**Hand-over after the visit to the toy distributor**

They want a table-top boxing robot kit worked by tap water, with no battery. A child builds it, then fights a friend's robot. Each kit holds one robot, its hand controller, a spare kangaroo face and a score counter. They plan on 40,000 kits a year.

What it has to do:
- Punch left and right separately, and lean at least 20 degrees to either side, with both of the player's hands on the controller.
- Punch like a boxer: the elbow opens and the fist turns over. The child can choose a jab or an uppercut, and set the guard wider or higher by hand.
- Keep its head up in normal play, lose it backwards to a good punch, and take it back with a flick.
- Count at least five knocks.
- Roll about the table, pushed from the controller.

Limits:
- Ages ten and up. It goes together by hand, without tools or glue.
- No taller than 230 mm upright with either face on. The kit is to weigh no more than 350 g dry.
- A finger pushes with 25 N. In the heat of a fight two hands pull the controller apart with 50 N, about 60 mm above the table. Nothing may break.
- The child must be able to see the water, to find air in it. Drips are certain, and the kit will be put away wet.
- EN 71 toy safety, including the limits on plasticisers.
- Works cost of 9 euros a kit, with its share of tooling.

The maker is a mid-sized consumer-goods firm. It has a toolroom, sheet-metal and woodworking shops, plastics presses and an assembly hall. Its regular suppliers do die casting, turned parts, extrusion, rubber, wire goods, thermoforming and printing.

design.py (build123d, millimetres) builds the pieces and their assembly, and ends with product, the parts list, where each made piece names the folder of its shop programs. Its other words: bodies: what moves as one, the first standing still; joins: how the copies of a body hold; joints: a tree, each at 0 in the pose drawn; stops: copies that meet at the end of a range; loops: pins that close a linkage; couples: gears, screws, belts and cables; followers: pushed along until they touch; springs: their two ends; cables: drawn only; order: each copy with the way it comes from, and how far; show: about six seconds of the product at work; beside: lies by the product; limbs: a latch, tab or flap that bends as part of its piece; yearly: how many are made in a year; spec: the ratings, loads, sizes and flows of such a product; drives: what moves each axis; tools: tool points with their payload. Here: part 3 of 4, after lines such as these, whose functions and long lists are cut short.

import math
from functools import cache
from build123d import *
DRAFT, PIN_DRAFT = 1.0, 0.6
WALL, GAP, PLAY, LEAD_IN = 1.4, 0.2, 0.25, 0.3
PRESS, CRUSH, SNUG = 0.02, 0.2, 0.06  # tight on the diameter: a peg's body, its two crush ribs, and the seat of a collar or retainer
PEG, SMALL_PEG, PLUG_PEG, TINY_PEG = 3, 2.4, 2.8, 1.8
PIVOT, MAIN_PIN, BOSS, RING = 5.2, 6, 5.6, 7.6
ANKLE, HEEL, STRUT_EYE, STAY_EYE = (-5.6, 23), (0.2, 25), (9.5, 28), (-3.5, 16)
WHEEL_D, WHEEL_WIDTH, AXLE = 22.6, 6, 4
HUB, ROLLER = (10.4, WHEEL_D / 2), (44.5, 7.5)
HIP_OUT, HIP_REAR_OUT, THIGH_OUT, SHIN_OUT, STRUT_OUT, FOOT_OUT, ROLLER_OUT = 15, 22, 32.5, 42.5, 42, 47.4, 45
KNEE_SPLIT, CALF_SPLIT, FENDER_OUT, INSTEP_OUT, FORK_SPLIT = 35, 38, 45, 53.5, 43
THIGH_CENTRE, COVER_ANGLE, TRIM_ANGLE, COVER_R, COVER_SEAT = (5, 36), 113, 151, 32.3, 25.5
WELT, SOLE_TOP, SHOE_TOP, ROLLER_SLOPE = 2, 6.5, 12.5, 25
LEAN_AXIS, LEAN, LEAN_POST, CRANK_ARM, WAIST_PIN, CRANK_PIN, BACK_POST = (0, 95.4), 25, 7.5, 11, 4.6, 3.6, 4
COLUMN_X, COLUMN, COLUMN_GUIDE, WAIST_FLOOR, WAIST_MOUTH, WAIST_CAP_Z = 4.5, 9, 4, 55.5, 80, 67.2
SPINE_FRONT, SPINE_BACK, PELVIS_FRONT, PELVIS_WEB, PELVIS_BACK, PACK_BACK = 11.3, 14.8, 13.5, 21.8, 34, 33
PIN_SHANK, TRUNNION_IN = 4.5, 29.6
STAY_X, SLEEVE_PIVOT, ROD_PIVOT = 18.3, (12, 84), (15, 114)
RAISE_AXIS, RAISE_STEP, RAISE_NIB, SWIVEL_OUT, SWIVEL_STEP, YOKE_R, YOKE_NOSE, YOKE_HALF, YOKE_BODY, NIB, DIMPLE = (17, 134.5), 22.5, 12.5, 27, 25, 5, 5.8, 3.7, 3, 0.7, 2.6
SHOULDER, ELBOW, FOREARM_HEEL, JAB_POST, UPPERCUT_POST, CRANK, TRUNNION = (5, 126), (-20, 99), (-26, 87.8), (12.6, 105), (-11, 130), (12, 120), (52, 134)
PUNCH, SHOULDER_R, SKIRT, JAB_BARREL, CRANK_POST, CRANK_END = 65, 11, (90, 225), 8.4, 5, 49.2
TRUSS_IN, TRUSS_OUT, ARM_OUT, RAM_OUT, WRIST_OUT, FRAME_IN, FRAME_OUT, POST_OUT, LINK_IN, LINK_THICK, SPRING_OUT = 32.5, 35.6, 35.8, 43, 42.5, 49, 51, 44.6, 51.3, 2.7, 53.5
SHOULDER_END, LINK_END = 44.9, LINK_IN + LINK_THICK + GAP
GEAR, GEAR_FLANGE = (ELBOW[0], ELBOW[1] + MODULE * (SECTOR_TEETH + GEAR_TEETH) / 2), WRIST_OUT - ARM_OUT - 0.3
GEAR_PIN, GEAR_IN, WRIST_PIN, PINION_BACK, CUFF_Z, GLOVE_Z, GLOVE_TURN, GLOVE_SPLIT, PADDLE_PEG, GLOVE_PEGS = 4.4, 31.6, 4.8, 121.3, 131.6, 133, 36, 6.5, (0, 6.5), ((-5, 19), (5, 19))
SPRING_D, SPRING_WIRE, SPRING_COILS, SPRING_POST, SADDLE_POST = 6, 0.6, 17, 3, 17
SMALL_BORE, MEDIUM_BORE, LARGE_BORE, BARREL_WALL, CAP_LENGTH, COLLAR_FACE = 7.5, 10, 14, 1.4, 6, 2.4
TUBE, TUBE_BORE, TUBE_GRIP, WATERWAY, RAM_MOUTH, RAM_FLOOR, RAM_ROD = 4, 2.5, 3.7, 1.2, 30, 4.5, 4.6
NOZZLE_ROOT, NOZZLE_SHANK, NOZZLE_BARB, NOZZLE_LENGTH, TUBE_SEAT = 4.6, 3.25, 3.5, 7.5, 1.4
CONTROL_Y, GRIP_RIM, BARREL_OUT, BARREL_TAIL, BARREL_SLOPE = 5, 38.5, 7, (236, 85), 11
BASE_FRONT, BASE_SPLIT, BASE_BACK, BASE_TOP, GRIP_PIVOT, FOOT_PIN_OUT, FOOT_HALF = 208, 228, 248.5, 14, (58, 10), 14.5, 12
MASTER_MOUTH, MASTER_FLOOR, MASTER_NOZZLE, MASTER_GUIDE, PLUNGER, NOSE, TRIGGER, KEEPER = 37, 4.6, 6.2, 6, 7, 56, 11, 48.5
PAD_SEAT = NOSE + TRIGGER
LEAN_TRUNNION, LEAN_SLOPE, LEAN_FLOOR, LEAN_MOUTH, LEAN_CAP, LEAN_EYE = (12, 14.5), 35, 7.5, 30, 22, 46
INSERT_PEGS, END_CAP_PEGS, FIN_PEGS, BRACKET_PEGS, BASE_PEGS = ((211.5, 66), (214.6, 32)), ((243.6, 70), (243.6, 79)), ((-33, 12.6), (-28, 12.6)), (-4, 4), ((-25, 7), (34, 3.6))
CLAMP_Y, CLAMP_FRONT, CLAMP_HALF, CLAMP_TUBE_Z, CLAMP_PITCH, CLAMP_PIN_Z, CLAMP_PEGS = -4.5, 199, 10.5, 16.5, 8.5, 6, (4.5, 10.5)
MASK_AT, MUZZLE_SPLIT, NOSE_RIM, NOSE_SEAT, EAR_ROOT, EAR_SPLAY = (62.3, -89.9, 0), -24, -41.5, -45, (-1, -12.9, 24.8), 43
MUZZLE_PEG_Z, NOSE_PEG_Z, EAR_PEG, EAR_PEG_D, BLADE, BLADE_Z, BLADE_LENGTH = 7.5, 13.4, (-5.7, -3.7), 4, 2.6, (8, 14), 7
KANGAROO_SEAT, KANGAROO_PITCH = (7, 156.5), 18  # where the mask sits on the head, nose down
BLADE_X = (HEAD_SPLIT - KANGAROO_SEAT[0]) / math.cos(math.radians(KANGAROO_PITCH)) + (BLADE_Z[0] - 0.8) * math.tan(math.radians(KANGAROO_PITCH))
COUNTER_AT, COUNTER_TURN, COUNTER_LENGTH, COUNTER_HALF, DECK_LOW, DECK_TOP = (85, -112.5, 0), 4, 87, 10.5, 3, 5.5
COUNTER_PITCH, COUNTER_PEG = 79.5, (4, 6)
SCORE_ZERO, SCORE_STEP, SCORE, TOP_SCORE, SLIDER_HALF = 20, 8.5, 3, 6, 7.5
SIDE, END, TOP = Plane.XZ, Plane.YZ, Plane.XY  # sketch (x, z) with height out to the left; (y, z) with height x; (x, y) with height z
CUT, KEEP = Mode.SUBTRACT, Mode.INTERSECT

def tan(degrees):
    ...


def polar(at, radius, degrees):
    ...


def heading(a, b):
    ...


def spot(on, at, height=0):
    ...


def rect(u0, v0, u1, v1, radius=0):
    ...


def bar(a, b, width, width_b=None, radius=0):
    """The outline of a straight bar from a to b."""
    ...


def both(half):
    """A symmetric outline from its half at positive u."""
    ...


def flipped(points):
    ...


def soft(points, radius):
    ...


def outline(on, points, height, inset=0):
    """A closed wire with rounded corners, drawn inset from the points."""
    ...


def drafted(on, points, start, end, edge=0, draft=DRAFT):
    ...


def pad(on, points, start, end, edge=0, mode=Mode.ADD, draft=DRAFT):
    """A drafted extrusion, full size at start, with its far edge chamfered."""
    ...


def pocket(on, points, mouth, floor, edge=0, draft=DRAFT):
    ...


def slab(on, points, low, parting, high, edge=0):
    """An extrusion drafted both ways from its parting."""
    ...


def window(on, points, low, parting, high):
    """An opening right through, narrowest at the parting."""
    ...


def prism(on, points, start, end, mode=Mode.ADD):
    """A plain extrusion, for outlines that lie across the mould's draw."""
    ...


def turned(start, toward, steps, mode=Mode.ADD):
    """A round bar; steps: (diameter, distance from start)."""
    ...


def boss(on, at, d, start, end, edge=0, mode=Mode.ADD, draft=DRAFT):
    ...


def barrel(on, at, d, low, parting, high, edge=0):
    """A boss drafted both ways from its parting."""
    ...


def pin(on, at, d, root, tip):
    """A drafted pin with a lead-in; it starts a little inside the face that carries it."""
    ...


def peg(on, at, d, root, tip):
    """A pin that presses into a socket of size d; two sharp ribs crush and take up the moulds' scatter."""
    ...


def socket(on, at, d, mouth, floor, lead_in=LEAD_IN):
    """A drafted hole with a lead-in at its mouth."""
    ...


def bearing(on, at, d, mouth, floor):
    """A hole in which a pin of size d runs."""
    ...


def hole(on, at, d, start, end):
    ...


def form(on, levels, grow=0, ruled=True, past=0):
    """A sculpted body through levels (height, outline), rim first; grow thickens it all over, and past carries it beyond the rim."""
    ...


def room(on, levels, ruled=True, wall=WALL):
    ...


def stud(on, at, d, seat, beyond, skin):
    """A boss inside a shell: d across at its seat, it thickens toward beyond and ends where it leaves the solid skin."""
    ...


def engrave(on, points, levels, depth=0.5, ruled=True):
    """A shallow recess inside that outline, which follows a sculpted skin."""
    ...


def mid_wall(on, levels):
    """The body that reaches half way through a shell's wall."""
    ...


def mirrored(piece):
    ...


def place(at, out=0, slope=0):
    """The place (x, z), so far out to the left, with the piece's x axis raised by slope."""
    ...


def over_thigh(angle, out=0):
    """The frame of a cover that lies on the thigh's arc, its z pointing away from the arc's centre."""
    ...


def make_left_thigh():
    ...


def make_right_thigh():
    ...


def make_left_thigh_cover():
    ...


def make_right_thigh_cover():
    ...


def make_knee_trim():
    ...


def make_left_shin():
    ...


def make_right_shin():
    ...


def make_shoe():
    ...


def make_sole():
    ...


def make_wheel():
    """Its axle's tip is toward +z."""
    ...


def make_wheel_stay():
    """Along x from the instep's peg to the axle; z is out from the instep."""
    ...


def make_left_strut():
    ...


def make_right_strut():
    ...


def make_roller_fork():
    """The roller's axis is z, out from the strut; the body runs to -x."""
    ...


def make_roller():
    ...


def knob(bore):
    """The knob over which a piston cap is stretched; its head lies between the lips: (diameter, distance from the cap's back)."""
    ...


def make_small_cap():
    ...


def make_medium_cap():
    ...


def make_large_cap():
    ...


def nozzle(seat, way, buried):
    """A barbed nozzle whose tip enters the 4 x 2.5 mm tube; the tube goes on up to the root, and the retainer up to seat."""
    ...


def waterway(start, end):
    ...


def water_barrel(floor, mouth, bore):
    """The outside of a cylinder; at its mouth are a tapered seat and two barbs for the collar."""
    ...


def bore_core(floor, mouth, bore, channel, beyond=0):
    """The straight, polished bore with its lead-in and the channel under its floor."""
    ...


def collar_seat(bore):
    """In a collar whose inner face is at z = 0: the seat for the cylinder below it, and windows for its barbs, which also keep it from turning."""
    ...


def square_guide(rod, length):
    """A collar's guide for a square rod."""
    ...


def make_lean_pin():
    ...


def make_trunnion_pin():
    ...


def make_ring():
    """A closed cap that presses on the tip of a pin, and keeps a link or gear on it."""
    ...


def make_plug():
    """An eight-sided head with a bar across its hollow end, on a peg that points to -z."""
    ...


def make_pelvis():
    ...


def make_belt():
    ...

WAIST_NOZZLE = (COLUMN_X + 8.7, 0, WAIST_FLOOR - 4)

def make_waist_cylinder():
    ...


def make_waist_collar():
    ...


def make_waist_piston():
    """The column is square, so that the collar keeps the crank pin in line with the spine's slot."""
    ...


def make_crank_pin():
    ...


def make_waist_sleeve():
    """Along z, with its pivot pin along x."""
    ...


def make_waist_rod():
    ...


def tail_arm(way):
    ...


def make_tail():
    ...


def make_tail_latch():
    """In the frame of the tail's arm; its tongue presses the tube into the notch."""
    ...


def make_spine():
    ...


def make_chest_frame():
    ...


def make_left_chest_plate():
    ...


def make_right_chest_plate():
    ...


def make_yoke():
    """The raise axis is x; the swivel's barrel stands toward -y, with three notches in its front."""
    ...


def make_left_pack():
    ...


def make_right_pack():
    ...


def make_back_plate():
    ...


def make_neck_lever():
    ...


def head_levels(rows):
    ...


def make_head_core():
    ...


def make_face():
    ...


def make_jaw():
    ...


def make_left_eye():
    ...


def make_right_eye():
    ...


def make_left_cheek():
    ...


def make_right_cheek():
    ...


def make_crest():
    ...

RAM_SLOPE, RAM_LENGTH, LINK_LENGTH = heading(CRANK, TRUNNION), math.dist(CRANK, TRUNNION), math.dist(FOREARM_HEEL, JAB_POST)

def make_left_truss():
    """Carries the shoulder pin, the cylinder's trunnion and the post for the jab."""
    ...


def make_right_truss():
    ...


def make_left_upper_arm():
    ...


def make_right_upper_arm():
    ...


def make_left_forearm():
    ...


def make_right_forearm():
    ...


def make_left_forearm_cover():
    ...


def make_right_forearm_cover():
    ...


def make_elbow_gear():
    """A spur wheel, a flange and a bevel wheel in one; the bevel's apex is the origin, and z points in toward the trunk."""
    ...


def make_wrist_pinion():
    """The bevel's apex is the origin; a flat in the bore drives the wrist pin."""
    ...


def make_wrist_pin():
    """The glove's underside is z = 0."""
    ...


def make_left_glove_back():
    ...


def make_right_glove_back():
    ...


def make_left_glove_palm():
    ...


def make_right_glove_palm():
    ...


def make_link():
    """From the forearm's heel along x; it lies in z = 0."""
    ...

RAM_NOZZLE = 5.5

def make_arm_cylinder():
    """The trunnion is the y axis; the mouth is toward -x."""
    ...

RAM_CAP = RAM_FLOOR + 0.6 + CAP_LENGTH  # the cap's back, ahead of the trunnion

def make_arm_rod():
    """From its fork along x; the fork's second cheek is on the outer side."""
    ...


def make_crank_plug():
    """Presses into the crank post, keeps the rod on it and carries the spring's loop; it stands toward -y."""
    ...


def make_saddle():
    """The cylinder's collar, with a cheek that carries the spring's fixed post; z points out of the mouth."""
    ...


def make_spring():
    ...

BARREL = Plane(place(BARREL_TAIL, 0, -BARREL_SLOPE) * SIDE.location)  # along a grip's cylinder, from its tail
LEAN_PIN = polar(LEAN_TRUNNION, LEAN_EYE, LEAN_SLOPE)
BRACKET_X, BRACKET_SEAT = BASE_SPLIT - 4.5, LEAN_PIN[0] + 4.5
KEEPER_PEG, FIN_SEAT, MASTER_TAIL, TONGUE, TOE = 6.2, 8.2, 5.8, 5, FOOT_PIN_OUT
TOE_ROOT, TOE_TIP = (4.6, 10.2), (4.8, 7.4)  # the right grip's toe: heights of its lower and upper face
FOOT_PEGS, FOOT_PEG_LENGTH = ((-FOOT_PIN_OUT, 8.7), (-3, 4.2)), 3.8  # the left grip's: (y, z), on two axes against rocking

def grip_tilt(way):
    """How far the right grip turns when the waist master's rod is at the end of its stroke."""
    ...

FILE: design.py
def grip_shell(low):
    """One half shell, open at the rim y = 0, whose handle starts at z = low; gives the skin on which studs stand."""
    def handle(front, rear, rise):
        top = lambda x: (x, BARREL_TAIL[1] + (BARREL_TAIL[0] - x) * tan(BARREL_SLOPE) - 8.9 - rise, 1)
        return [(208.8 + front - (low - BASE_TOP) / 7, low + rise / 2, 1), (246.5 - rear, low + rise / 2, 1), (249 - rear, 37, 20), (247 - rear, 62, 20), top(246.4 - rear), top(203.5 + front), (204.6 + front, 50, 40)]

    def head(inset):
        return [(231 + inset / 3, 66, 1), (246.4 - inset, 66, 1), (246.2 - inset, 93.5 - inset, 5), (231 + inset / 3, 97.5 - inset, 2)]

    def nose(out, half):
        return rect(-NOSE + out / 40, -half, -40, half)

    body = [(0, handle(0, 0, 0)), (11, handle(0.5, 0.4, 0.25)), (15.5, handle(2.6, 1.1, 0.6)), (19, handle(7, 2.8, 2.5)), (21.5, handle(14, 6.5, 6))]
    crown = [(0, head(0)), (13, head(0.5)), (17.5, head(2)), (19.5, head(4.5))]
    snout = [(out, nose(out, half)) for out, half in ((0, 8.6), (8, 8.2), (12.5, 5.8), (14.6, 2.5))]
    for on, levels in ((SIDE, body), (SIDE, crown), (BARREL, snout)):
        add(form(on, levels))
    pad(BARREL, rect(-44, -10.2, 2, 10.2, 1.5), 0, 17.2, 2)
    pad(BARREL, rect(-44.3, -10.7, -40.3, 10.7, 1.6), 0, 17.8, 1.4)  # the band round the barrel's front
    for way in (1, -1):  # lugs for the keeper's ends
        pad(BARREL, rect(-KEEPER - 5.2, way * 7.7, -43.5, way * 11.4, 0.6), 0, 4.6, 0.4)
        pad(BARREL, rect(-KEEPER - 0.6, way * 7.6, -KEEPER + 0.6, way * 10.4), 4.4, 7.4, 0.3)
    pad(BARREL, rect(-35.2, 8.8, -25.8, 14.8, 1.5), FIN_SEAT, FIN_SEAT + 2.2)  # the fin's lug
    pad(BARREL, rect(-35.3, 8.9, -25.7, 10.4), FIN_SEAT + 0.1, 0)
    for z in (22, 30, 38, 46):  # ribs for the palm
        if z > low + 4:
            add(form(SIDE, [(17, bar((230, z - 3), (245.3, z + 4), 2.4)), (22.1, bar((230.5, z - 2.8), (240.6, z + 1.9), 1.3))]))
    pad(SIDE, bar((229.3, low + 4), (229.3, 44), 1.8), 20, 22.1, 0.3)
    pad(SIDE, bar((229.3, 43.5), (221, 71), 1.8), 20, 22.1, 0.3)
    for z, end in ((35, 211), (64, 209)):  # grooves between the fingers, each with a dimple behind it
        engrave(SIDE, rect(200, z - 1.1, end, z + 1.1, 0.8), body)
        engrave(SIDE, rect(end + 3.6, z - 1.1, end + 7, z + 1.1, 0.8), body)
    for on, levels in ((SIDE, body), (SIDE, crown), (BARREL, snout)):
        room(on, levels, wall=1.5)
    pocket(BARREL, rect(-42.5, -8.6, 3, 8.6, 0.5), 0, 15.6, 1.4)
    pocket(BARREL, rect(-MASTER_MOUTH - MASTER_GUIDE - 0.4, -5.4, -40, 5.4), 0, BARREL_OUT + 5.2)  # for the collar's guide
    pocket(BARREL, rect(-MASTER_NOZZLE - 8.2, -11.6, 3, -7), 0, BARREL_OUT + 4.4)  # for the tube's retainer
    for k in range(4):  # teeth on the top rail
        pocket(BARREL, [(-23 + 4 * k, 11), (-21 + 4 * k, 9.3), (-19.6 + 4 * k, 11)], 0, 2.8, draft=0)
    pocket(BARREL, [(-17, -8.2, 1), (-5, -8.2, 1), (-5, 7.6, 2.5), (-20, 7.6, 1), (-20, 4.5), (-17, 2)], 22, 9)  # shows the water
    for way in (1, -1):
        for x in (-4, 1.6):
            pocket(BARREL, rect(x - KEEPER, way * 8.9, x - KEEPER + 2.4, way * 10.3), 4.6, 1.4)
    for z in (40, 46, 52, 58):  # ribs inside the back
        add(drafted(SIDE, bar((246.2 - z / 30, z), (250, z + 1.5), 1.5), 20, 0.4, draft=PIN_DRAFT) & mid_wall(SIDE, body))
    pocket(BARREL, rect(-32.8, -3.5, -31.2, 3.5), 18, 15)
    pocket(BARREL, rect(-NOSE - 1, -PLUNGER / 2 - 0.4, -NOSE + 3, PLUNGER / 2 + 0.4), 0, BARREL_OUT + PLUNGER / 2 + 0.3)
    stud(BARREL, (0.3, 0), MASTER_TAIL + 0.2, BARREL_OUT + 3, 22, mid_wall(SIDE, crown))
    add(drafted(BARREL, rect(MASTER_TAIL / 2 - 0.12, -3, 12, 0.9), 22, BARREL_OUT - 3, draft=PIN_DRAFT) & mid_wall(SIDE, crown))  # takes the finger's push
    peg(BARREL, (0, 0), PEG, BARREL_OUT + 3, BARREL_OUT - 2.5)
    for way in (1, -1):
        stud(BARREL, (-KEEPER, way * KEEPER_PEG), 4.4, 0, 16, mid_wall(BARREL, snout))
        socket(BARREL, (-KEEPER, way * KEEPER_PEG), SMALL_PEG, 0, 6)
    for at in FIN_PEGS:
        peg(BARREL, at, SMALL_PEG, FIN_SEAT, FIN_SEAT - 2.6)
    for pegs, levels in ((INSERT_PEGS, body), (END_CAP_PEGS, crown)):
        for at in pegs:
            stud(SIDE, at, 5.4, 0, 22, mid_wall(SIDE, levels))
            socket(SIDE, at, PEG, 0, 15.5)
    return mid_wall(SIDE, body)


def across_foot(low, high, inset=0, radius=0):
    return rect(BASE_SPLIT - FOOT_HALF + inset, low, BASE_SPLIT + FOOT_HALF - inset, high, radius)


def grip_foot(bottom, low, skin):
    """The tongue below a grip, between the halves of the base; a thickened floor and three gussets carry its moment into the shell."""
    slab(SIDE, across_foot(bottom, low + 1.5, radius=1), FOOT_PIN_OUT - TONGUE / 2, FOOT_PIN_OUT, FOOT_PIN_OUT + TONGUE / 2)
    pad(SIDE, across_foot(low - 0.25, low + 1.2, -0.2), FOOT_PIN_OUT, 0, draft=PIN_DRAFT)
    add(form(SIDE, [(21, across_foot(low + 0.8, low + 3.8, -0.7)), (3, across_foot(low + 0.9, low + 1.8, -0.4))]) & skin)
    for x in (BASE_SPLIT - FOOT_HALF + 1, BASE_SPLIT + 1, BASE_SPLIT + FOOT_HALF - 1):
        add(form(SIDE, [(21, rect(x - 1.1, low + 1, x + 1.1, low + 15.5)), (4, rect(x - 0.85, low + 1.1, x + 0.85, low + 2.6))]) & skin)


def foot_half(y):
    """Half the width of the left grip's foot, which grows with its draft toward the rim."""
    return FOOT_HALF + (FOOT_PIN_OUT + y) * tan(PIN_DRAFT)


def make_left_grip():
    low, (inner, z) = BASE_TOP + 0.4, FOOT_PEGS[1]
    toe = [(out, across_foot(z - 2.3 + sole, z + top, FOOT_HALF - foot_half(inner - abs(out + inner)))) for out, sole, top in ((FOOT_PIN_OUT, 0, 2.9), (-inner, 0.12, 2.4), (0, 0.16, 2.3))]
    with BuildPart() as part:
        grip_foot(z - 2.4, low, grip_shell(low))
        add(form(SIDE, toe))  # carries the second pair of pegs
        for way in (1, -1):
            for at in FOOT_PEGS:
                peg(END, at, AXLE, BASE_SPLIT + way * foot_half(at[0]), BASE_SPLIT + way * (foot_half(at[0]) + FOOT_PEG_LENGTH))
    return part.part


def make_right_grip():
    low, rim = 23.5, CONTROL_Y + GRIP_RIM
    with BuildPart() as part:
        skin = grip_shell(low)
        grip_foot(TOE_ROOT[0] - 0.3, low, skin)
        add(form(SIDE, [(FOOT_PIN_OUT, across_foot(*TOE_ROOT, 0.3)), (FOOT_PIN_OUT - TOE, across_foot(*TOE_TIP, 0.5))]))  # ends the tilt
        for way in (1, -1):
            root = Vector(BASE_SPLIT + way * FOOT_HALF, -FOOT_PIN_OUT, GRIP_PIVOT[1])  # the pivot pins, whose roots run into the tongue
            turned(root, root + (way, 0, 0), [(TONGUE - 1, -5), (MAIN_PIN + 0.6, -1), (MAIN_PIN + 0.6, -0.2)])
            pin(END, (-FOOT_PIN_OUT, GRIP_PIVOT[1]), MAIN_PIN, root.X, root.X + way * 6)
        for rise in BRACKET_PEGS:
            at = (BRACKET_X, LEAN_PIN[1] + rise)
            stud(SIDE, at, 5.4, BRACKET_SEAT - rim, 22, skin)
            socket(SIDE, at, PEG, BRACKET_SEAT - rim, 18)
    return mirrored(part.part)

def cushion(points, pegs, height):
    """A rounded strip that closes part of a grip's open side; it rises toward +y."""
    dome = lambda steps: Solid.make_loft([outline(SIDE, points, h, inset) for h, inset in steps], True)
    with BuildPart() as part:
        add(dome(((0, 0), (-height * 0.5, 0.4), (-height * 0.85, 1.8), (-height, 3.6))))
        add(dome(((0, WALL), (-height * 0.4, WALL + 0.4), (-height + WALL, 3.8))), mode=CUT)
        for at in pegs:
            stud(SIDE, at, 5.4, 0, -height, dome(((1, 0.7), (-height * 0.5, 1.1), (-height + WALL / 2, 3.3))))
            peg(SIDE, at, PEG, 0, 4.5)
    return part.part


def insert(low):
    return cushion([(208.9, low, 2), (219, low, 2), (217, 50, 30), (216.5, 77, 4), (205.5, 77, 4), (206, 50, 30)], INSERT_PEGS, 5.5)


def make_left_insert():
    return insert(BASE_TOP + 1)


def make_right_insert():
    return mirrored(insert(25))


@cache
def make_left_end_cap():
    return cushion([(236.5, 62, 3), (247.5, 62, 3), (247, 93, 5), (236.5, 95, 2)], END_CAP_PEGS, 5)


def make_right_end_cap():
    return mirrored(make_left_end_cap())


def make_fin():
    """In the barrel's frame."""
    plate = [(-35.5, 10.5), (-25.5, 10.5), (-25.5, 13.6), (-19.8, 13.6, 2.5), (-25.5, 30, 3), (-35.5, 30, 3), (-41.2, 13.6, 2.5), (-35.5, 13.6)]
    with BuildPart() as part:
        slab(SIDE, plate, -1.2, 0, 1.2, 0.3)
        for way in (1, -1):
            pocket(SIDE, [(-38.4, 15.8, 0.8), (-22.6, 15.8, 0.8), (-26.8, 28.2, 1.5), (-34.2, 28.2, 1.5)], way * 1.2, way * 0.7)
        for at in FIN_PEGS:
            socket(SIDE, at, SMALL_PEG, 1.2, -1.2)
    return part.part


MASTER_SEAT = (-MASTER_NOZZLE, 0, -7.5)


def master_bore(beyond=0):
    return bore_core((-MASTER_FLOOR, 0, 0), (-MASTER_MOUTH, 0, 0), MEDIUM_BORE, 0.2, beyond)


def master_waterway(beyond=0):
    return waterway((-MASTER_NOZZLE, 0, 0), Vector(MASTER_SEAT) - Vector(0, 0, NOZZLE_LENGTH + beyond))


def make_punch_master():
    """Its tail is the origin; the mouth is toward -x and the nozzle points down."""
    with BuildPart() as part:
        water_barrel((-MASTER_FLOOR, 0, 0), (-MASTER_MOUTH, 0, 0), MEDIUM_BORE)
        slab(SIDE, rect(-MASTER_FLOOR + 1, -2.6, -1, 2.6), -2.4, 0, 2.4)
        barrel(SIDE, (0, 0), MASTER_TAIL, -3, 0, 3)
        nozzle(MASTER_SEAT, (0, 0, -1), 4)
        turned((0, -3, 0), (0, 3, 0), [(PEG + 0.6, 0), (PEG, LEAD_IN), (PEG - 0.06, 3), (PEG, 6 - LEAD_IN), (PEG + 0.6, 6)], CUT)
        add([master_bore(), master_waterway()], mode=CUT)
    return part.part


def make_master_collar():
    """Out of the grip the plunger goes in until its pad meets this guide: it sweeps nine tenths of the barrel, and fills it and the tube like a syringe."""
    half = PLUNGER / 2 + 1.4
    with BuildPart() as part:
        pad(TOP, rect(-8.2, -8.1, 8.2, 8.1, 3.5), -4, COLLAR_FACE, 0.6)
        pad(TOP, rect(-half, -half, half, half, 1), COLLAR_FACE, MASTER_GUIDE)
        collar_seat(MEDIUM_BORE)
        square_guide(PLUNGER, MASTER_GUIDE)
        for way in (1, -1):  # the slot in each side
            pocket(TOP, rect(-3, way * 5.6, 3, way * 9), 3, -2)
    return part.part


def ladder(start, end, half, count):
    """A square piston rod along x, cored in two rows from both sides."""
    slab(SIDE, rect(start, -half, end, half), -half, 0, half, 0.4)
    step = (end - start - 1.2) / count
    add([drafted(SIDE, rect(start + 1.2 + k * step, row * 0.5, start + (k + 1) * step, row * (half - 1.1)), way * half, way * 0.7) for k in range(count) for way in (1, -1) for row in (1, -1)], mode=CUT)


def make_plunger():
    """In the grip it goes in by TRIGGER, until the pad meets the nose: twice the water that a punch takes, for the tube's swelling and a bubble."""
    with BuildPart() as part:
        ladder(-PAD_SEAT, -MASTER_MOUTH + 0.1, PLUNGER / 2, 6)
        turned((-MASTER_MOUTH + 0.1, 0, 0), (0, 0, 0), knob(MEDIUM_BORE))
        peg(END, (0, 0), AXLE, -PAD_SEAT, -PAD_SEAT - 4)
    return part.part


def make_finger_pad():
    """Its back is z = 0; x is upright."""
    with BuildPart() as part:
        add(form(TOP, [(z, rect(d - 10.3, d - 5, 10.3 - d, 5 - d, 3 - d)) for z, d in ((0, 0), (4.4, 0.1), (6, 0.5), (7, 1.5))]))
        with Locations((0, 0, 45.8)):
            Cylinder(40, 20, rotation=(90, 0, 0), mode=CUT)
        for way in (1, -1):
            pocket(TOP, rect(way * 3.6, -3.5, way * 7.6, 3.5, 1.5), 0, 4.6)
            pocket(TOP, rect(way * 8.7, -2.4, way * 11, 2.4), 7.1, 3.6)  # the slot in each end
        socket(TOP, (0, 0), AXLE, 0, 4.5)
    return part.part


def make_keeper():
    """Closes the grip's nose over the plunger; z points away from the rim."""
    with BuildPart() as part:
        pad(TOP, both([(4, -11.2, 1), (4, -4), (2.6, -2), (2.6, 2), (4, 4), (4, 11.2, 1)]), 0, 2.4, 0.6)
        for way in (1, -1):
            peg(TOP, (0, way * KEEPER_PEG), SMALL_PEG, 0, -4)
            pocket(TOP, rect(-1.2, way * 8.2, 1.2, way * 13, 1), 2.4, 0)  # the fork at each end
        pad(TOP, rect(-1.5, -2.6, 1.5, 2.6), 0, PLUNGER / 2 + GAP - BARREL_OUT, 0.4)
        pocket(TOP, rect(-0.7, -2.4, 0.7, 2.4, 0.6), 2.4, 1.2)
    return part.part


def base_half(way, face):
    """A trough open toward the split; way is -1 for the front half."""
    y, z = GRIP_PIVOT
    left = CONTROL_Y - GRIP_RIM - 21.5
    def section(end, inset=0):
        return [(end + inset, inset, 1), (70 - inset, inset, 2), (70 - inset, 15 - inset / 2, 2), (y + 5, 20.5 - inset, 3), (y - 5, 20.5 - inset, 3), (y - 13, BASE_TOP - inset, 2), (end + inset, BASE_TOP - inset, 1)]
    levels = [(BASE_SPLIT, section(left)), (BASE_SPLIT + way * 10, section(left + 0.2, 0.1)), (face - way * 4, section(left + 3.2, 0.19)), (face, section(left + 9.5, 0.24))]
    add(form(END, levels))
    room(END, levels, wall=1.5)
    # the pivot's rosette and the panel under the fixed grip
    boss(END, GRIP_PIVOT, 14, face, face + way * 1.2, 0.5)
    boss(END, GRIP_PIVOT, 8, face + way * 1.2, face + way * 2, 0.4)
    pad(END, rect(left + 10.5, 1.6, -22, 12.4, 1.5), face, face + way * 1.2, 0.5)
    for at in ((left + 12.8, 3.8), (left + 12.8, 10.2), (-24.3, 3.8), (-24.3, 10.2)):
        socket(END, at, 1.6, face + way * 1.2, face + way * 0.4)
    pad(END, rect(left - 0.9, 1.6, left + 0.8, 12.4, 0.6), BASE_SPLIT, BASE_SPLIT + way * 8.5, 0.3)  # the end plate and its rivets
    for height in (3.8, 10.2):
        turned((BASE_SPLIT + way * 6, left - 1, height), (BASE_SPLIT + way * 6, left, height), [(2.6, 0), (1.8, 0.4)], CUT)
    # openings for the grips' tongues and the waist master
    foot = BASE_SPLIT + way * (FOOT_HALF + GAP)
    prism(TOP, [(BASE_SPLIT - way, 2), (foot, 3), (foot, 66.5), (BASE_SPLIT - way, 67.2)], 10, 25, CUT)
    prism(TOP, [(BASE_SPLIT - way, left + 3.9), (foot, left + 4.3), (foot, left + 9.7), (BASE_SPLIT - way, left + 10.1)], 10, 25, CUT)
    # the jaw in which the right grip's toe swings, over the toe's whole width
    toe = lambda reach, height, turn: polar(polar(GRIP_PIVOT, -reach, turn), height - z, turn + 90)
    jaw = [toe(reach, root + (tip - root) * reach / TOE - side * 0.17, grip_tilt(side)) for side, root, tip in zip((1, -1), TOE_ROOT, TOE_TIP) for reach in (TOE + 1, 10)[::side]]
    pad(END, rect(y - TOE - 4.4, 0.8, y - TOE + 3, BASE_TOP - 0.3), face - way, BASE_SPLIT, draft=PIN_DRAFT)
    pocket(END, jaw, BASE_SPLIT, foot + way * 0.1, draft=PIN_DRAFT)
    boss(END, GRIP_PIVOT, MAIN_PIN + 4, face - way, foot)
    cradle = rect(LEAN_TRUNNION[0] - 4.2, LEAN_TRUNNION[1] - 4.2, LEAN_TRUNNION[0] + 4.2, LEAN_TRUNNION[1] + 4.2, 4)
    for (across, height), d, depth in zip(FOOT_PEGS, (8.8, 8), (FOOT_PEG_LENGTH + 0.3, 6.5)):
        fixed, seat = (CONTROL_Y - GRIP_RIM + across, height), BASE_SPLIT + way * foot_half(across)
        stud(END, fixed, d, seat, face, mid_wall(END, levels))
        socket(END, fixed, AXLE, seat, seat + way * depth)
    pad(END, [(cradle[0][0], BASE_TOP - 1), (cradle[1][0], BASE_TOP - 1), *cradle[2:]], BASE_SPLIT + way * 5.2, face - way * 0.3, 0.3, draft=PIN_DRAFT)
    pad(END, [*soft(cradle[:2], 2), (cradle[2][0], BASE_TOP - 0.6), (cradle[3][0], BASE_TOP - 0.6)], face - way, BASE_SPLIT + way * 5.2, draft=PIN_DRAFT)
    bearing(END, GRIP_PIVOT, MAIN_PIN, foot, face - way * 0.6)
    socket(END, GRIP_PIVOT, 2, face + way * 2, face + way * 1.6)
    bearing(END, LEAN_TRUNNION, PIN_SHANK, BASE_SPLIT + way * 5.2, face - way * 2)
    for at in BASE_PEGS:
        pad(END, rect(at[0] - 2.9, at[1] - 2.7, at[0] + 2.9, at[1] + 2.7, 1), face - way, BASE_SPLIT, draft=PIN_DRAFT)
    # pockets between diagonal ribs
    pad(END, rect(19, 0.7, 48.5, BASE_TOP - 0.9), face - way, face - way * 5.8, draft=PIN_DRAFT)
    for points in ([(47, 2), (47, 12.2), (39.5, 2)], [(45, 12.2), (37.5, 2), (31, 2), (31, 12.2)], [(29.5, 12.2), (29.5, 2), (20.5, 2)]):
        pocket(END, soft(points, 0.6), face, face - way * 4.3)


def make_base_front():
    with BuildPart() as part:
        base_half(-1, BASE_FRONT)
        for at in BASE_PEGS:
            socket(END, at, PEG, BASE_SPLIT, BASE_FRONT + 6)
        boss(END, (CLAMP_Y, CLAMP_PIN_Z), BOSS, BASE_FRONT + 1, BASE_FRONT + 5)
        socket(END, (CLAMP_Y, CLAMP_PIN_Z), PEG, BASE_FRONT, BASE_FRONT + 5)
        for way in (1, -1):
            peg(END, (CLAMP_Y + way * 6.5, CLAMP_PIN_Z + 1.5), SMALL_PEG, BASE_FRONT, BASE_FRONT - 3.5)
    return part.part


def make_base_rear():
    with BuildPart() as part:
        base_half(1, BASE_BACK)
        for at in BASE_PEGS:
            peg(END, at, PEG, BASE_SPLIT, BASE_SPLIT - 5)
            socket(END, at, 2.6, BASE_BACK + 1.2, BASE_SPLIT + 1.5)
    return part.part


LEAN_SEAT = 9.5


def lean_bore(beyond=0):
    return bore_core((LEAN_FLOOR, 0, 0), (LEAN_MOUTH, 0, 0), LARGE_BORE, LEAN_FLOOR + 0.8, beyond)


def lean_waterway(beyond=0):
    return waterway((0, 0, 0), (0, 0, LEAN_SEAT + NOZZLE_LENGTH + beyond))


def make_lean_master():
    """The trunnion is the y axis; the mouth is toward +x and the nozzle points along z."""
    with BuildPart() as part:
        water_barrel((LEAN_FLOOR, 0, 0), (LEAN_MOUTH, 0, 0), LARGE_BORE)
        turned((0, 0, 0), (1, 0, 0), [(5.2, 0), (5.2, LEAN_FLOOR - 1)])
        barrel(SIDE, (0, 0), 6, -5, 0, 5)
        for way in (1, -1):
            pin(SIDE, (0, 0), PIN_SHANK, way * 5, way * 10.5)
            socket(SIDE, (0, 0), 1.9, way * 10.5, way * 2.3, 0.1)
        nozzle((0, 0, LEAN_SEAT), (0, 0, 1), LEAN_SEAT - 1)
        add([lean_bore(), lean_waterway()], mode=CUT)
    return part.part


def make_lean_collar():
    with BuildPart() as part:
        boss(TOP, (0, 0), LARGE_BORE + 5.4, -4, COLLAR_FACE, 0.8)
        collar_seat(LARGE_BORE)
        square_guide(PLUNGER, COLLAR_FACE)
    return part.part


def make_lean_rod():
    with BuildPart() as part:
        ladder(LEAN_CAP, LEAN_EYE - 5.5, PLUNGER / 2, 4)
        turned((LEAN_CAP, 0, 0), (0, 0, 0), knob(LARGE_BORE))
        slab(SIDE, rect(LEAN_EYE - 6.2, -2.5, LEAN_EYE, 2.5), -1.5, 0, 1.5)
        barrel(SIDE, (LEAN_EYE, 0), 7, -1.5, 0, 1.5)
        hole(SIDE, (LEAN_EYE, 0), CRANK_PIN + PLAY, -2, 2)
    return part.part


def make_rod_bracket():
    """Pegged inside the right grip; its pin drives the waist master's rod."""
    y, z = LEAN_PIN
    with BuildPart() as part:
        slab(END, [(y - 4, z - 3.5, 2), (BRACKET_SEAT, z - 6.5), (BRACKET_SEAT, z + 6.5), (y - 4, z + 6.5, 2)], BRACKET_X - 2.2, BRACKET_X, BRACKET_X + 2.2, 0.4)
        boss(END, LEAN_PIN, 5.4, BRACKET_X + 2.2, BASE_SPLIT - 1.5 - GAP)
        pin(END, LEAN_PIN, CRANK_PIN, BASE_SPLIT - 1.5 - GAP, BASE_SPLIT + 1.5 + GAP)
        peg(END, LEAN_PIN, PLUG_PEG, BASE_SPLIT + 1.5 + GAP, BASE_SPLIT + 3.9 + GAP)
        for rise in BRACKET_PEGS:
            peg(SIDE, (BRACKET_X, z + rise), PEG, -BRACKET_SEAT, -BRACKET_SEAT - 4.5)
    return part.part


CLAMP_X = (CLAMP_FRONT + BASE_FRONT) / 2


def make_clamp_block():
    """Drawn about y = 0; the three tubes lie in notches, two of them closed by latches."""
    with BuildPart() as part:
        slab(END, both([(CLAMP_HALF, 1, 1), (CLAMP_HALF, 22, 1)]), CLAMP_FRONT, CLAMP_X, BASE_FRONT)
        window(END, [(-1.5, 24), (-TUBE_GRIP / 2 - 0.1, CLAMP_TUBE_Z - 2, 1.8), (TUBE_GRIP / 2 + 0.1, CLAMP_TUBE_Z - 2, 1.8), (1.5, 24)], CLAMP_FRONT, CLAMP_X, BASE_FRONT)
        for way in (1, -1):
            window(END, rect(way * (CLAMP_PITCH - 2), CLAMP_TUBE_Z - TUBE_GRIP / 2, way * 14, CLAMP_TUBE_Z + TUBE_GRIP / 2, 1.7), CLAMP_FRONT, CLAMP_X, BASE_FRONT)
            pocket(END, [(way * 4.6, 2.4), (way * 9, 2.4), (way * 9, 13), (way * 1, 13), (way * 4.6, 9.5)], CLAMP_FRONT, CLAMP_X - 0.5)
            socket(END, (way * 6.5, CLAMP_PIN_Z + 1.5), SMALL_PEG, BASE_FRONT, CLAMP_X - 1)
            for z in CLAMP_PEGS:
                peg(SIDE, (CLAMP_X, z), SMALL_PEG, way * CLAMP_HALF, way * (CLAMP_HALF + 4))
        bearing(END, (0, CLAMP_PIN_Z), AXLE, CLAMP_FRONT, BASE_FRONT)
    return part.part


def make_clamp_latch():
    """Its inner face is z = 0; y is upright."""
    with BuildPart() as part:
        pad(TOP, both([(3.1, 0.8, 2), (3.1, 16.5), (4.4, 18.5), (4.4, 25.5, 2.5)]), 0, 4, 0.8)
        pad(TOP, rect(-3, 22.2, 3, 25.3, 1.2), 0, -5, 0.6)
        pocket(TOP, rect(-1.5, 13.3, 1.5, 17.2, 0.5), 4, 0)
        pocket(TOP, rect(-1.7, -1, 1.7, 7.4, 0.5), 4, 3)
        for z in CLAMP_PEGS:
            socket(TOP, (0, z), SMALL_PEG, 0, 4)
    return part.part


def make_clamp_pin():
    length = BASE_FRONT - CLAMP_FRONT
    with BuildPart() as part:
        boss(TOP, (0, 0), 8, 0, -1.6, 0.4)
        pad(TOP, rect(-3, -1, 3, 1, 0.5), -1.6, -4.6, 0.3)
        pin(TOP, (0, 0), AXLE, 0, length - 0.5)
        peg(TOP, (0, 0), PEG, length - 0.5, length + 4.5)
    return part.part


BUNDLE_PITCH, BUNDLE_HALF = 5.4, 3


def make_bundle_clip():
    """Snaps over the three tubes, which run along z."""
    with BuildPart() as part:
        for grow, half in ((0, BUNDLE_HALF), (0.7, 0.8)):  # the body, and a rib round its middle
            slab(TOP, rect(-BUNDLE_PITCH - 3.4 - grow, -3.4 - grow, BUNDLE_PITCH + 3.4 + grow, 2.4 + grow / 7, 2), -half, 0, half)
        for x in (-BUNDLE_PITCH, 0, BUNDLE_PITCH):
            turned((x, 0, 0), (x, 0, 1), [(TUBE + 0.1, -BUNDLE_HALF), (TUBE, 0), (TUBE + 0.1, BUNDLE_HALF)], CUT)
            window(TOP, bar((x, 0), (x, 3), 3), -BUNDLE_HALF, 0, BUNDLE_HALF)
    return part.part


# ---------------------------------------------------------------- kangaroo mask (its rim is x = 0) and score counter

ROO = head_levels([(0, [(17, 0), (19.5, 3.5), (19, 17), (13, 24.5), (1.5, 30)]),
                   (-9, [(16.8, 0.1), (19.2, 3.7), (18.5, 16.5), (12.6, 24), (1.4, 28.6)]),
                   (-17, [(16, 0.2), (18, 4), (16, 15.5), (12.2, 23.2), (1.3, 26.4)]),
                   (MUZZLE_SPLIT, [(10, 0.3), (12, 5.5), (11.8, 14.5), (8.5, 19.2), (1.2, 21.6)])])
MUZZLE = head_levels([(MUZZLE_SPLIT, [(9.4, 0.3), (11.5, 7), (10.4, 15.8), (4.4, 20.9)]),
                      (-33, [(8, 0.45), (10.2, 7), (8.8, 15.4), (4.1, 20.3)]),
                      (-41, [(6, 0.7), (8.4, 7), (6.8, 14.3), (3.4, 17.6)]),
                      (NOSE_SEAT, [(3.4, 3), (5.6, 7), (4.6, 12.6), (2.6, 15.4)])])
EAR = Pos(EAR_ROOT) * Rot(90 + EAR_SPLAY, 0, 0)  # y runs up the left ear, and its hollow faces +z


def make_kangaroo_face():
    def blade(reach):
        """Its crests crush in the head core's slot."""
        half, low = BLADE / 2 - reach * tan(PIN_DRAFT), BLADE_Z[0] + reach * tan(PIN_DRAFT)
        return both([(half - 0.1, low), (half - 0.1, low + 1.6), (half + CRUSH / 2, low + 1.9), (half - 0.1, low + 2.2), (half - 0.1, BLADE_Z[1] - reach * tan(KANGAROO_PITCH + PIN_DRAFT))])

    ear_peg = spot(Plane(EAR), (0, EAR_PEG[0]), EAR_PEG[1])
    brow = [(-15, [(0.9, 21), (14, 19.3), (12.6, 22.1), (11.2, 23.4), (0.9, 26.6)]), (-21.5, [(1, 21.1), (13.5, 19.4), (12.4, 22), (11, 23.25), (1, 25.7)]),
            (-24.4, [(2, 21.7), (10.6, 20.2), (10.3, 21.7), (9, 22.7), (2, 24.6)])]
    with BuildPart() as part:
        add(form(END, ROO))
        add([form(END, [(x, hand(points)) for x, points in brow]) for hand in (list, flipped)])
        room(END, ROO)
        prism(SIDE, [(1, 15.5), (-9, -1), (1, -1)], -25, 25, CUT)
        for way in (1, -1):
            pocket(END, [(way * 9, 19), (way * 11.6, 15.2, 1), (way * 13.6, 18)], -26, -8)  # eye
            at = (way * abs(ear_peg.Y), ear_peg.Z)
            stud(END, at, EAR_PEG_D + 2.6, 0, MUZZLE_SPLIT, mid_wall(END, ROO))
            socket(END, at, EAR_PEG_D, 0, -5.8)
            socket(END, (at[0], at[1] - 0.6), 2.4, -5.8, -15, 0.1)
        prism(TOP, [(1, -16.4), (-17.6, -16), (-17.6, 16), (1, 16.4)], -1, 3.8, CUT)  # round the head core
        pad(END, rect(-1.9, BLADE_Z[0] - 0.9, 1.9, BLADE_Z[1] + 0.9), MUZZLE_SPLIT + 1, BLADE_X, draft=PIN_DRAFT)
        add(form(END, [(BLADE_X + reach, blade(reach)) for reach in (-0.3, BLADE_LENGTH)]))
        peg(END, (0, MUZZLE_PEG_Z), PEG, MUZZLE_SPLIT, MUZZLE_SPLIT - 5)
    return part.part


def make_muzzle():
    lip = [(-34, rect(0.5, 1.3, 8.4, 11.6, 2.6)), (-42, rect(0.6, 1.4, 8.25, 11.5, 2.6)), (-45, rect(0.7, 1.9, 7.2, 11.3, 2.4)), (-46.3, rect(1.2, 3.2, 5.4, 10.4, 1.6))]
    with BuildPart() as part:
        add(form(END, MUZZLE))
        add([form(END, [(x, hand(points)) for x, points in lip]) for hand in (list, flipped)])
        room(END, MUZZLE)
        boss(END, (0, MUZZLE_PEG_Z), BOSS, NOSE_SEAT + 1, MUZZLE_SPLIT)
        socket(END, (0, MUZZLE_PEG_Z), PEG, MUZZLE_SPLIT, NOSE_SEAT + 2.5)
        boss(END, (0, NOSE_PEG_Z), 4.6, NOSE_SEAT + 1, NOSE_SEAT + 4.5)
        socket(END, (0, NOSE_PEG_Z), SMALL_PEG, NOSE_SEAT, NOSE_SEAT + 4.5)
    return part.part


def make_nose():
    with BuildPart() as part:
        add(form(END, MUZZLE, 1.3))
        pad(END, rect(-7.6, 11.7, 7.6, 22, 1.5), NOSE_RIM, -50, mode=KEEP)
        add(form(END, MUZZLE, 0.1), mode=CUT)
        for way in (1, -1):  # nostrils
            pocket(END, [(way * 2, 11), (way * 5.6, 11), (way * 4.2, 13.4, 0.8)], NOSE_SEAT - 2, NOSE_SEAT + 0.3)
        peg(END, (0, NOSE_PEG_Z), SMALL_PEG, NOSE_SEAT - 0.1, NOSE_SEAT + 4)
    return part.part


@cache
def make_left_ear():
    """Its rim is z = 0 and it swells toward -z; y runs from the root to the tip."""
    rows = [(0, [(-3.4, -7), (4.4, -7), (9, 3), (18.6, 14.5), (21.4, 38), (3, 23), (-4.8, 7.5)]),
            (-4, [(-3.3, -6.9), (4.3, -6.9), (8.2, 2.9), (16.2, 13.2), (17, 29), (2.6, 20), (-4.5, 7)]),
            (-8, [(-2.8, -6.8), (4.1, -6.8), (6.6, 2.6), (11.8, 10), (11.2, 19), (2.2, 14.6), (-3.5, 5.2)]),
            (-11.4, [(-1.2, -6.6), (3.6, -6.6), (4.6, 0), (6.2, 4), (5.4, 8.4), (1.6, 6.8), (-1.3, 2)])]
    levels = [(z, [(*p, r * (1 + z / 20)) for p, r in zip(points, (1, 1, 12, 16, 4, 20, 12))]) for z, points in rows]
    lug = 0.1 - EAR_ROOT[0]
    with BuildPart() as part:
        add(form(TOP, levels, ruled=False))
        add(Solid.make_loft([outline(TOP, levels[0][1], z, inset) for z, inset in ((0, -0.3), (-0.9, -0.25), (-1.4, 0.3))], True))  # the bead round the rim
        room(TOP, levels, ruled=False, wall=1.2)
        for rib in (bar((-5, 5), (13, 7.5), 1.3), bar((lug + 1.7, -1), (lug + 3, 6), 1.5)):
            add(drafted(TOP, rib, -11.5, -3.4) & form(TOP, levels, -0.6, False))
        add(drafted(TOP, rect(lug + 1, -4, 10, 1), -11, EAR_PEG[1] + 1) & form(TOP, levels, -0.6, False))
        prism(END, [(-20, 2), (0.6, 2), (-4.2, -14), (-20, -14)], -15, 30, CUT)
        slab(TOP, rect(lug, EAR_PEG[0] - 2.6, lug + 3.2, -2.6, 0.5), EAR_PEG[1] - 3, EAR_PEG[1], EAR_PEG[1] + 2.6)
        add(form(TOP, [(-11.4, rect(lug - 0.05, -3.45, lug + 3.35, 0)), (EAR_PEG[1] + 2.4, rect(lug + 0.1, -3.65, lug + 3.2, -0.15))]))
        peg(END, EAR_PEG, EAR_PEG_D, lug, lug - 5.5)  # bears 5 N at the ear's tip
    return part.part


def make_right_ear():
    return mirrored(make_left_ear())


SCORE_NIB_X, SCORE_NIB_Y, SCORE_ROOT, SCORE_NIB = -3, -4, 5.5, 0.6


def make_score_bar():
    first, last = SCORE_ZERO - SLIDER_HALF - 0.05, SCORE_ZERO + TOP_SCORE * SCORE_STEP + SLIDER_HALF + 0.05
    with BuildPart() as part:
        pad(TOP, rect(8.5, -COUNTER_HALF, last + 1, COUNTER_HALF), DECK_LOW, DECK_TOP, 0.6)
        slab(TOP, rect(8, -COUNTER_HALF - 0.9, first, COUNTER_HALF + 0.9), 0, DECK_LOW, DECK_TOP + 0.1, 0.3)
        pad(TOP, [(0, -7), (2.5, -9.5), (9, -9.5), (9, 9.5), (2.5, 9.5), (0, 7)], DECK_LOW, 0)
        pad(TOP, [(last, -COUNTER_HALF), (COUNTER_LENGTH - 2.5, -COUNTER_HALF), (COUNTER_LENGTH, -8), (COUNTER_LENGTH, 8), (COUNTER_LENGTH - 2.5, COUNTER_HALF), (last, COUNTER_HALF)], DECK_LOW, DECK_TOP + 2.2, 0.8)
        pad(TOP, rect(COUNTER_PITCH - 2.3, -COUNTER_HALF, COUNTER_PITCH - 0.3, COUNTER_HALF), DECK_LOW, 0)
        pocket(TOP, rect(9.3, -COUNTER_HALF + 0.6, first - 1.3, COUNTER_HALF - 0.6), 0, DECK_LOW + 0.6)
        pocket(TOP, rect(last + 3, -3, COUNTER_LENGTH - 1.5, 3, 1), DECK_LOW, DECK_TOP + 0.4)
        for way in (1, -1):  # counters join end to end: the next one's tab lies under this one's far end
            socket(TOP, (COUNTER_PEG[0], way * COUNTER_PEG[1]), PEG, DECK_LOW, 0)
            peg(TOP, (COUNTER_PITCH + COUNTER_PEG[0], way * COUNTER_PEG[1]), PEG, DECK_LOW, 0.2)
        for y in (SCORE_NIB_Y + 3, SCORE_NIB_Y - 3):
            pocket(TOP, rect(SCORE_ZERO - 3, y - 0.8, SCORE_ZERO + TOP_SCORE * SCORE_STEP + 3, y + 0.8, 0.7), DECK_TOP, DECK_LOW)
        for k in range(TOP_SCORE + 1):
            x = SCORE_ZERO + k * SCORE_STEP
            pocket(TOP, rect(x - 0.6, 2.5, x + 0.6, 8), DECK_TOP, DECK_TOP - 0.6)
            if k < TOP_SCORE:  # notches in the slot's edge
                pocket(TOP, soft([(x - 0.6, SCORE_NIB_Y - 2.6), (x + 3, SCORE_NIB_Y - 2.6), (x + 1.2, SCORE_NIB_Y - 0.9)], 0.5), DECK_TOP, DECK_LOW)
            turned((x + SCORE_NIB_X, SCORE_NIB_Y, DECK_TOP), (x + SCORE_NIB_X, SCORE_NIB_Y, 0), [(2.4, 0), (0.8, 0.8)], CUT)
    return part.part


def make_score_slider():
    under, side = DECK_TOP + GAP, COUNTER_HALF + GAP
    with BuildPart() as part:
        pad(TOP, rect(-SLIDER_HALF, -side - 1.6, SLIDER_HALF, side + 1.6, 0.8), under, under + 1.4)
        for way in (1, -1):
            pad(TOP, rect(way * (SLIDER_HALF - 1.4), -side - 1, way * (SLIDER_HALF - 0.1), side + 1), under + 1.4, under + 2.4)
            pad(TOP, rect(-SLIDER_HALF, way * side, SLIDER_HALF, way * (side + 1.6)), under, 0.8)
            for x in (-5.4, -1.8, 1.8, 5.4):
                slab(TOP, rect(x - 1, way * (side + 1), x + 1, way * (side + 2.5), 0.5), 1, under, under + 1)
            pocket(TOP, rect(-3.4, way * (side - 1.3), 3.4, way * (side + 0.2)), under + 1.4, DECK_LOW - GAP, draft=PIN_DRAFT)
            prism(END, [(way * (side + 0.3), DECK_LOW - GAP), (way * (side - 0.8), DECK_LOW - GAP), (way * (side - 0.8), DECK_LOW - 0.7), (way * (side + 0.3), 0.9)], -3, 3)
        pocket(TOP, rect(-3.5, 1.5, 3.5, 8.3), under + 1.4, under, draft=0)
        side_of_tongue = [(SCORE_NIB_X - 2.8, 2.8), (SCORE_ROOT, 2.8), (SCORE_ROOT, 1.7), (SCORE_NIB_X - 1.7, 1.7)]
        prism(TOP, [(x, SCORE_NIB_Y + way * y) for way in (1, -1) for x, y in side_of_tongue[::way]], under, under + 1.4, CUT)
        pocket(TOP, rect(SCORE_NIB_X - 2, SCORE_NIB_Y - 2, SCORE_ROOT, SCORE_NIB_Y + 2), under + 1.4, under + 1, draft=0)
        turned((SCORE_NIB_X, SCORE_NIB_Y, under + 0.1), (SCORE_NIB_X, SCORE_NIB_Y, 0), [(2.8, 0), (2.8 - 2 * (0.1 + GAP + SCORE_NIB), 0.1 + GAP + SCORE_NIB)])  # clicks at each score
    return part.part


# ---------------------------------------------------------------- assembly

SIDES = LEFT, RIGHT = -1, 1  # the sign of y


def xyz(at, out, side):
    return [at[0], side * out, at[1]]


def facing(at, out, side, slope=0, way=1):
    """At (x, z) on that side, with z pointing out (way 1) or in (way -1) and x raised by slope."""
    return Plane(xyz(at, out, side), x_dir=xyz(polar((0, 0), 1, slope), 0, 0), z_dir=(0, side * way, 0)).location


def rolled(frame, side):
    """The frame, turned over about its x axis for the right side."""
    return frame * Rot(180 * (side == RIGHT), 0, 0)


def along(frame, distance, way):
    """On the frame's x axis, with z along it."""
    return frame * Pos(distance, 0, 0) * Rot(0, 90 * way, 0)


def ram(side):
    return rolled(place(TRUNNION, -side * RAM_OUT, RAM_SLOPE), side)


def wrist(side, z):
    return Pos(ELBOW[0], side * WRIST_OUT, z) * Rot(0, 0, side * GLOVE_TURN)


def grip(side):
    return Pos(0, CONTROL_Y + side * GRIP_RIM, 0)


def master(side, out=BARREL_OUT):
    return grip(side) * place(BARREL_TAIL, -side * out, -BARREL_SLOPE)


def stay(side, pivot):
    lean = heading(SLEEVE_PIVOT, ROD_PIVOT) - 90
    return Pos(STAY_X, side * pivot[0], pivot[1]) * Rot(side * lean, 0, 0)


def rearward(x, y, z):
    return Pos(x, y, z) * Rot(0, 90, 0)


LEAN_MASTER = Pos(BASE_SPLIT, *LEAN_TRUNNION) * Rot(0, 0, 90) * Rot(0, -LEAN_SLOPE, 0)
MASK, COUNTER = Pos(MASK_AT), Pos(COUNTER_AT) * Rot(0, 0, COUNTER_TURN)
SLIDER = COUNTER * Pos(SCORE_ZERO + SCORE * SCORE_STEP, 0, 0)
BUNDLE = Plane((120, -3, 43), x_dir=(0, 1, 0), z_dir=(0.94, 0, -0.34)).location
NOZZLES = [*(along(ram(side), RAM_NOZZLE, 1) * Rot(0, 0, 90) for side in SIDES),
           rearward(*WAIST_NOZZLE) * Rot(0, 0, 90),
           *(master(side) * Pos(MASTER_SEAT) * Rot(180, 0, 0) for side in SIDES),
           LEAN_MASTER * Pos(0, 0, LEAN_SEAT) * Rot(0, 0, 90)]


def copies(make, places):
    piece = make()
    return [at * piece for at in places]


if __name__ == "__main__":
    assembly = Compound(children=[
        make_pelvis(),  # Pelvis-1
        make_belt(),  # Belt-1
        make_tail(),  # Tail-1
        *copies(make_tail_latch, [tail_arm(s) for s in SIDES]),  # Tail latch
        make_left_thigh(),  # Left thigh-1
        make_right_thigh(),  # Right thigh-1
        over_thigh(COVER_ANGLE) * make_left_thigh_cover(),  # Left thigh cover-1
        over_thigh(COVER_ANGLE) * make_right_thigh_cover(),  # Right thigh cover-1
        *copies(make_knee_trim, [over_thigh(TRIM_ANGLE, -s * THIGH_OUT) for s in SIDES]),  # Knee trim
        make_left_shin(),  # Left shin-1
        make_right_shin(),  # Right shin-1
        *copies(make_shoe, [Pos(0, s * FOOT_OUT, 0) for s in SIDES]),  # Shoe
        *copies(make_sole, [Pos(0, s * FOOT_OUT, 0) for s in SIDES]),  # Sole
        *copies(make_wheel, [facing(HUB, FOOT_OUT, s) for s in SIDES]),  # Wheel
        *copies(make_wheel_stay, [facing(STAY_EYE, INSTEP_OUT, s, heading(STAY_EYE, HUB)) for s in SIDES]),  # Wheel stay
        make_left_strut(),  # Left strut-1
        make_right_strut(),  # Right strut-1
        *copies(make_roller_fork, [facing(ROLLER, FORK_SPLIT, s, -ROLLER_SLOPE) for s in SIDES]),  # Roller fork
        *copies(make_roller, [facing(ROLLER, ROLLER_OUT, s) for s in SIDES]),  # Roller
        make_waist_cylinder(),  # Waist cylinder-1

        Pos(COLUMN_X, 0, WAIST_MOUTH) * make_waist_collar(),  # Waist collar-1
        make_waist_piston(),  # Waist piston-1
        *copies(make_large_cap, [Pos(COLUMN_X, 0, WAIST_CAP_Z) * Rot(180, 0, 0), along(LEAN_MASTER, LEAN_CAP, -1)]),  # Large cap
        rearward(COLUMN_X - 2, CRANK_ARM, LEAN_AXIS[1]) * make_crank_pin(),  # Crank pin-1
        rearward(SPINE_FRONT - GAP, *LEAN_AXIS) * make_lean_pin(),  # Lean pin-1
        *copies(make_waist_sleeve, [stay(s, SLEEVE_PIVOT) for s in SIDES]),  # Waist sleeve
        *copies(make_waist_rod, [stay(s, ROD_PIVOT) for s in SIDES]),  # Waist rod
        make_spine(),  # Spine-1
        make_chest_frame(),  # Chest frame-1
        make_left_chest_plate(),  # Left chest plate-1
        make_right_chest_plate(),  # Right chest plate-1
        make_left_pack(),  # Left pack-1
        make_right_pack(),  # Right pack-1
        make_back_plate(),  # Back plate-1
        *copies(make_yoke, [rolled(Pos(0, s * RAISE_AXIS[0], RAISE_AXIS[1]), s) for s in SIDES]),  # Yoke
        make_neck_lever(),  # Neck lever-1
        make_head_core(),  # Head core-1
        make_face(),  # Face-1
        make_crest(),  # Crest-1
        make_jaw(),  # Jaw-1
        make_left_eye(),  # Left eye-1
        make_right_eye(),  # Right eye-1
        make_left_cheek(),  # Left cheek-1
        make_right_cheek(),  # Right cheek-1
        make_left_truss(),  # Left truss-1
        make_right_truss(),  # Right truss-1
        make_left_upper_arm(),  # Left upper arm-1
        make_right_upper_arm(),  # Right upper arm-1
        make_left_forearm(),  # Left forearm-1
        make_right_forearm(),  # Right forearm-1
        make_left_forearm_cover(),  # Left forearm cover-1
        make_right_forearm_cover(),  # Right forearm cover-1
        *copies(make_elbow_gear, [facing(GEAR, WRIST_OUT, s, 90 + s * -90, -1) for s in SIDES]),  # Elbow gear
        *copies(make_wrist_pinion, [wrist(s, GEAR[1]) * Rot(0, 0, 90 + s * 90) for s in SIDES]),  # Wrist pinion
        *copies(make_wrist_pin, [wrist(s, GLOVE_Z) * Rot(0, 0, 90 + s * 90) for s in SIDES]),  # Wrist pin
        wrist(LEFT, GLOVE_Z) * make_left_glove_back(),  # Left glove back-1
        wrist(RIGHT, GLOVE_Z) * make_right_glove_back(),  # Right glove back-1
        wrist(LEFT, GLOVE_Z) * make_left_glove_palm(),  # Left glove palm-1
        wrist(RIGHT, GLOVE_Z) * make_right_glove_palm(),  # Right glove palm-1
        *copies(make_link, [facing(FOREARM_HEEL, LINK_IN + LINK_THICK / 2, s, heading(FOREARM_HEEL, JAB_POST)) for s in SIDES]),  # Link
        *copies(make_plug, [facing(SHOULDER, SHOULDER_END, s, 25) for s in SIDES]),  # Shoulder plug
        *copies(make_plug, [facing(ELBOW, FRAME_OUT + GAP, s, 40) for s in SIDES]),  # Elbow plug
        *copies(make_plug, [facing(JAB_POST, LINK_END, s) for s in SIDES]),  # Link plug
        *copies(make_ring, [facing(FOREARM_HEEL, LINK_END, s) for s in SIDES]),  # Link ring
        *copies(make_ring, [facing(GEAR, GEAR_IN + 0.6, s, 0, -1) for s in SIDES]),  # Gear ring
        *copies(make_ring, [Pos(SHOULDER[0], s * SWIVEL_OUT, RAISE_AXIS[1] + YOKE_HALF + GAP) for s in SIDES]),  # Swivel ring
        *copies(make_arm_cylinder, [ram(s) for s in SIDES]),  # Arm cylinder
        *copies(make_arm_rod, [ram(s) * Pos(-RAM_LENGTH, 0, 0) for s in SIDES]),  # Arm rod
        *copies(make_crank_plug, [ram(s) * Pos(-RAM_LENGTH, RAM_OUT - CRANK_END, 0) for s in SIDES]),  # Crank plug
        *copies(make_small_cap, [along(ram(s), -RAM_CAP, 1) for s in SIDES]),  # Small cap
        *copies(make_saddle, [along(ram(s), -RAM_MOUTH, -1) for s in SIDES]),  # Saddle
        *copies(make_trunnion_pin, [facing(TRUNNION, TRUNNION_IN - GAP, s) for s in SIDES]),  # Trunnion pin
        *copies(make_spring, [along(ram(s) * Pos(0, RAM_OUT - SPRING_OUT, 0), SPRING_POST / 2 - RAM_LENGTH, 1) for s in SIDES]),  # Return spring
        make_base_front(),  # Base front-1
        make_base_rear(),  # Base rear-1
        grip(LEFT) * make_left_grip(),  # Left grip-1
        grip(RIGHT) * make_right_grip(),  # Right grip-1
        grip(LEFT) * make_left_insert(),  # Left insert-1
        grip(RIGHT) * make_right_insert(),  # Right insert-1
        grip(LEFT) * make_left_end_cap(),  # Left end cap-1
        grip(RIGHT) * make_right_end_cap(),  # Right end cap-1
        *copies(make_fin, [master(s, FIN_SEAT - 1.2) for s in SIDES]),  # Fin
        *copies(make_punch_master, [master(s) for s in SIDES]),  # Punch master
        *copies(make_master_collar, [along(master(s), -MASTER_MOUTH, -1) for s in SIDES]),  # Master collar
        *copies(make_plunger, [master(s) for s in SIDES]),  # Plunger
        *copies(make_medium_cap, [along(master(s), 0.1 - MASTER_MOUTH, 1) for s in SIDES]),  # Medium cap
        *copies(make_finger_pad, [along(master(s), -PAD_SEAT, -1) for s in SIDES]),  # Finger pad
        *copies(make_keeper, [master(s, 0) * Pos(-KEEPER, 0, 0) * Rot(s * 90, 0, 0) for s in SIDES]),  # Keeper
        LEAN_MASTER * make_lean_master(),  # Lean master-1
        along(LEAN_MASTER, LEAN_MOUTH, 1) * make_lean_collar(),  # Lean collar-1
        LEAN_MASTER * make_lean_rod(),  # Lean rod-1
        make_rod_bracket(),  # Rod bracket-1
        rearward(BASE_SPLIT + 1.5 + GAP, *LEAN_PIN) * make_ring(),  # Rod ring-1
        Pos(0, CLAMP_Y, 0) * make_clamp_block(),  # Clamp block-1
        *copies(make_clamp_latch, [Pos(0, CLAMP_Y, 0) * facing((CLAMP_X, 0), CLAMP_HALF, s, 90 + s * 90) for s in SIDES]),  # Clamp latch
        rearward(CLAMP_FRONT, CLAMP_Y, CLAMP_PIN_Z) * make_clamp_pin(),  # Clamp pin-1
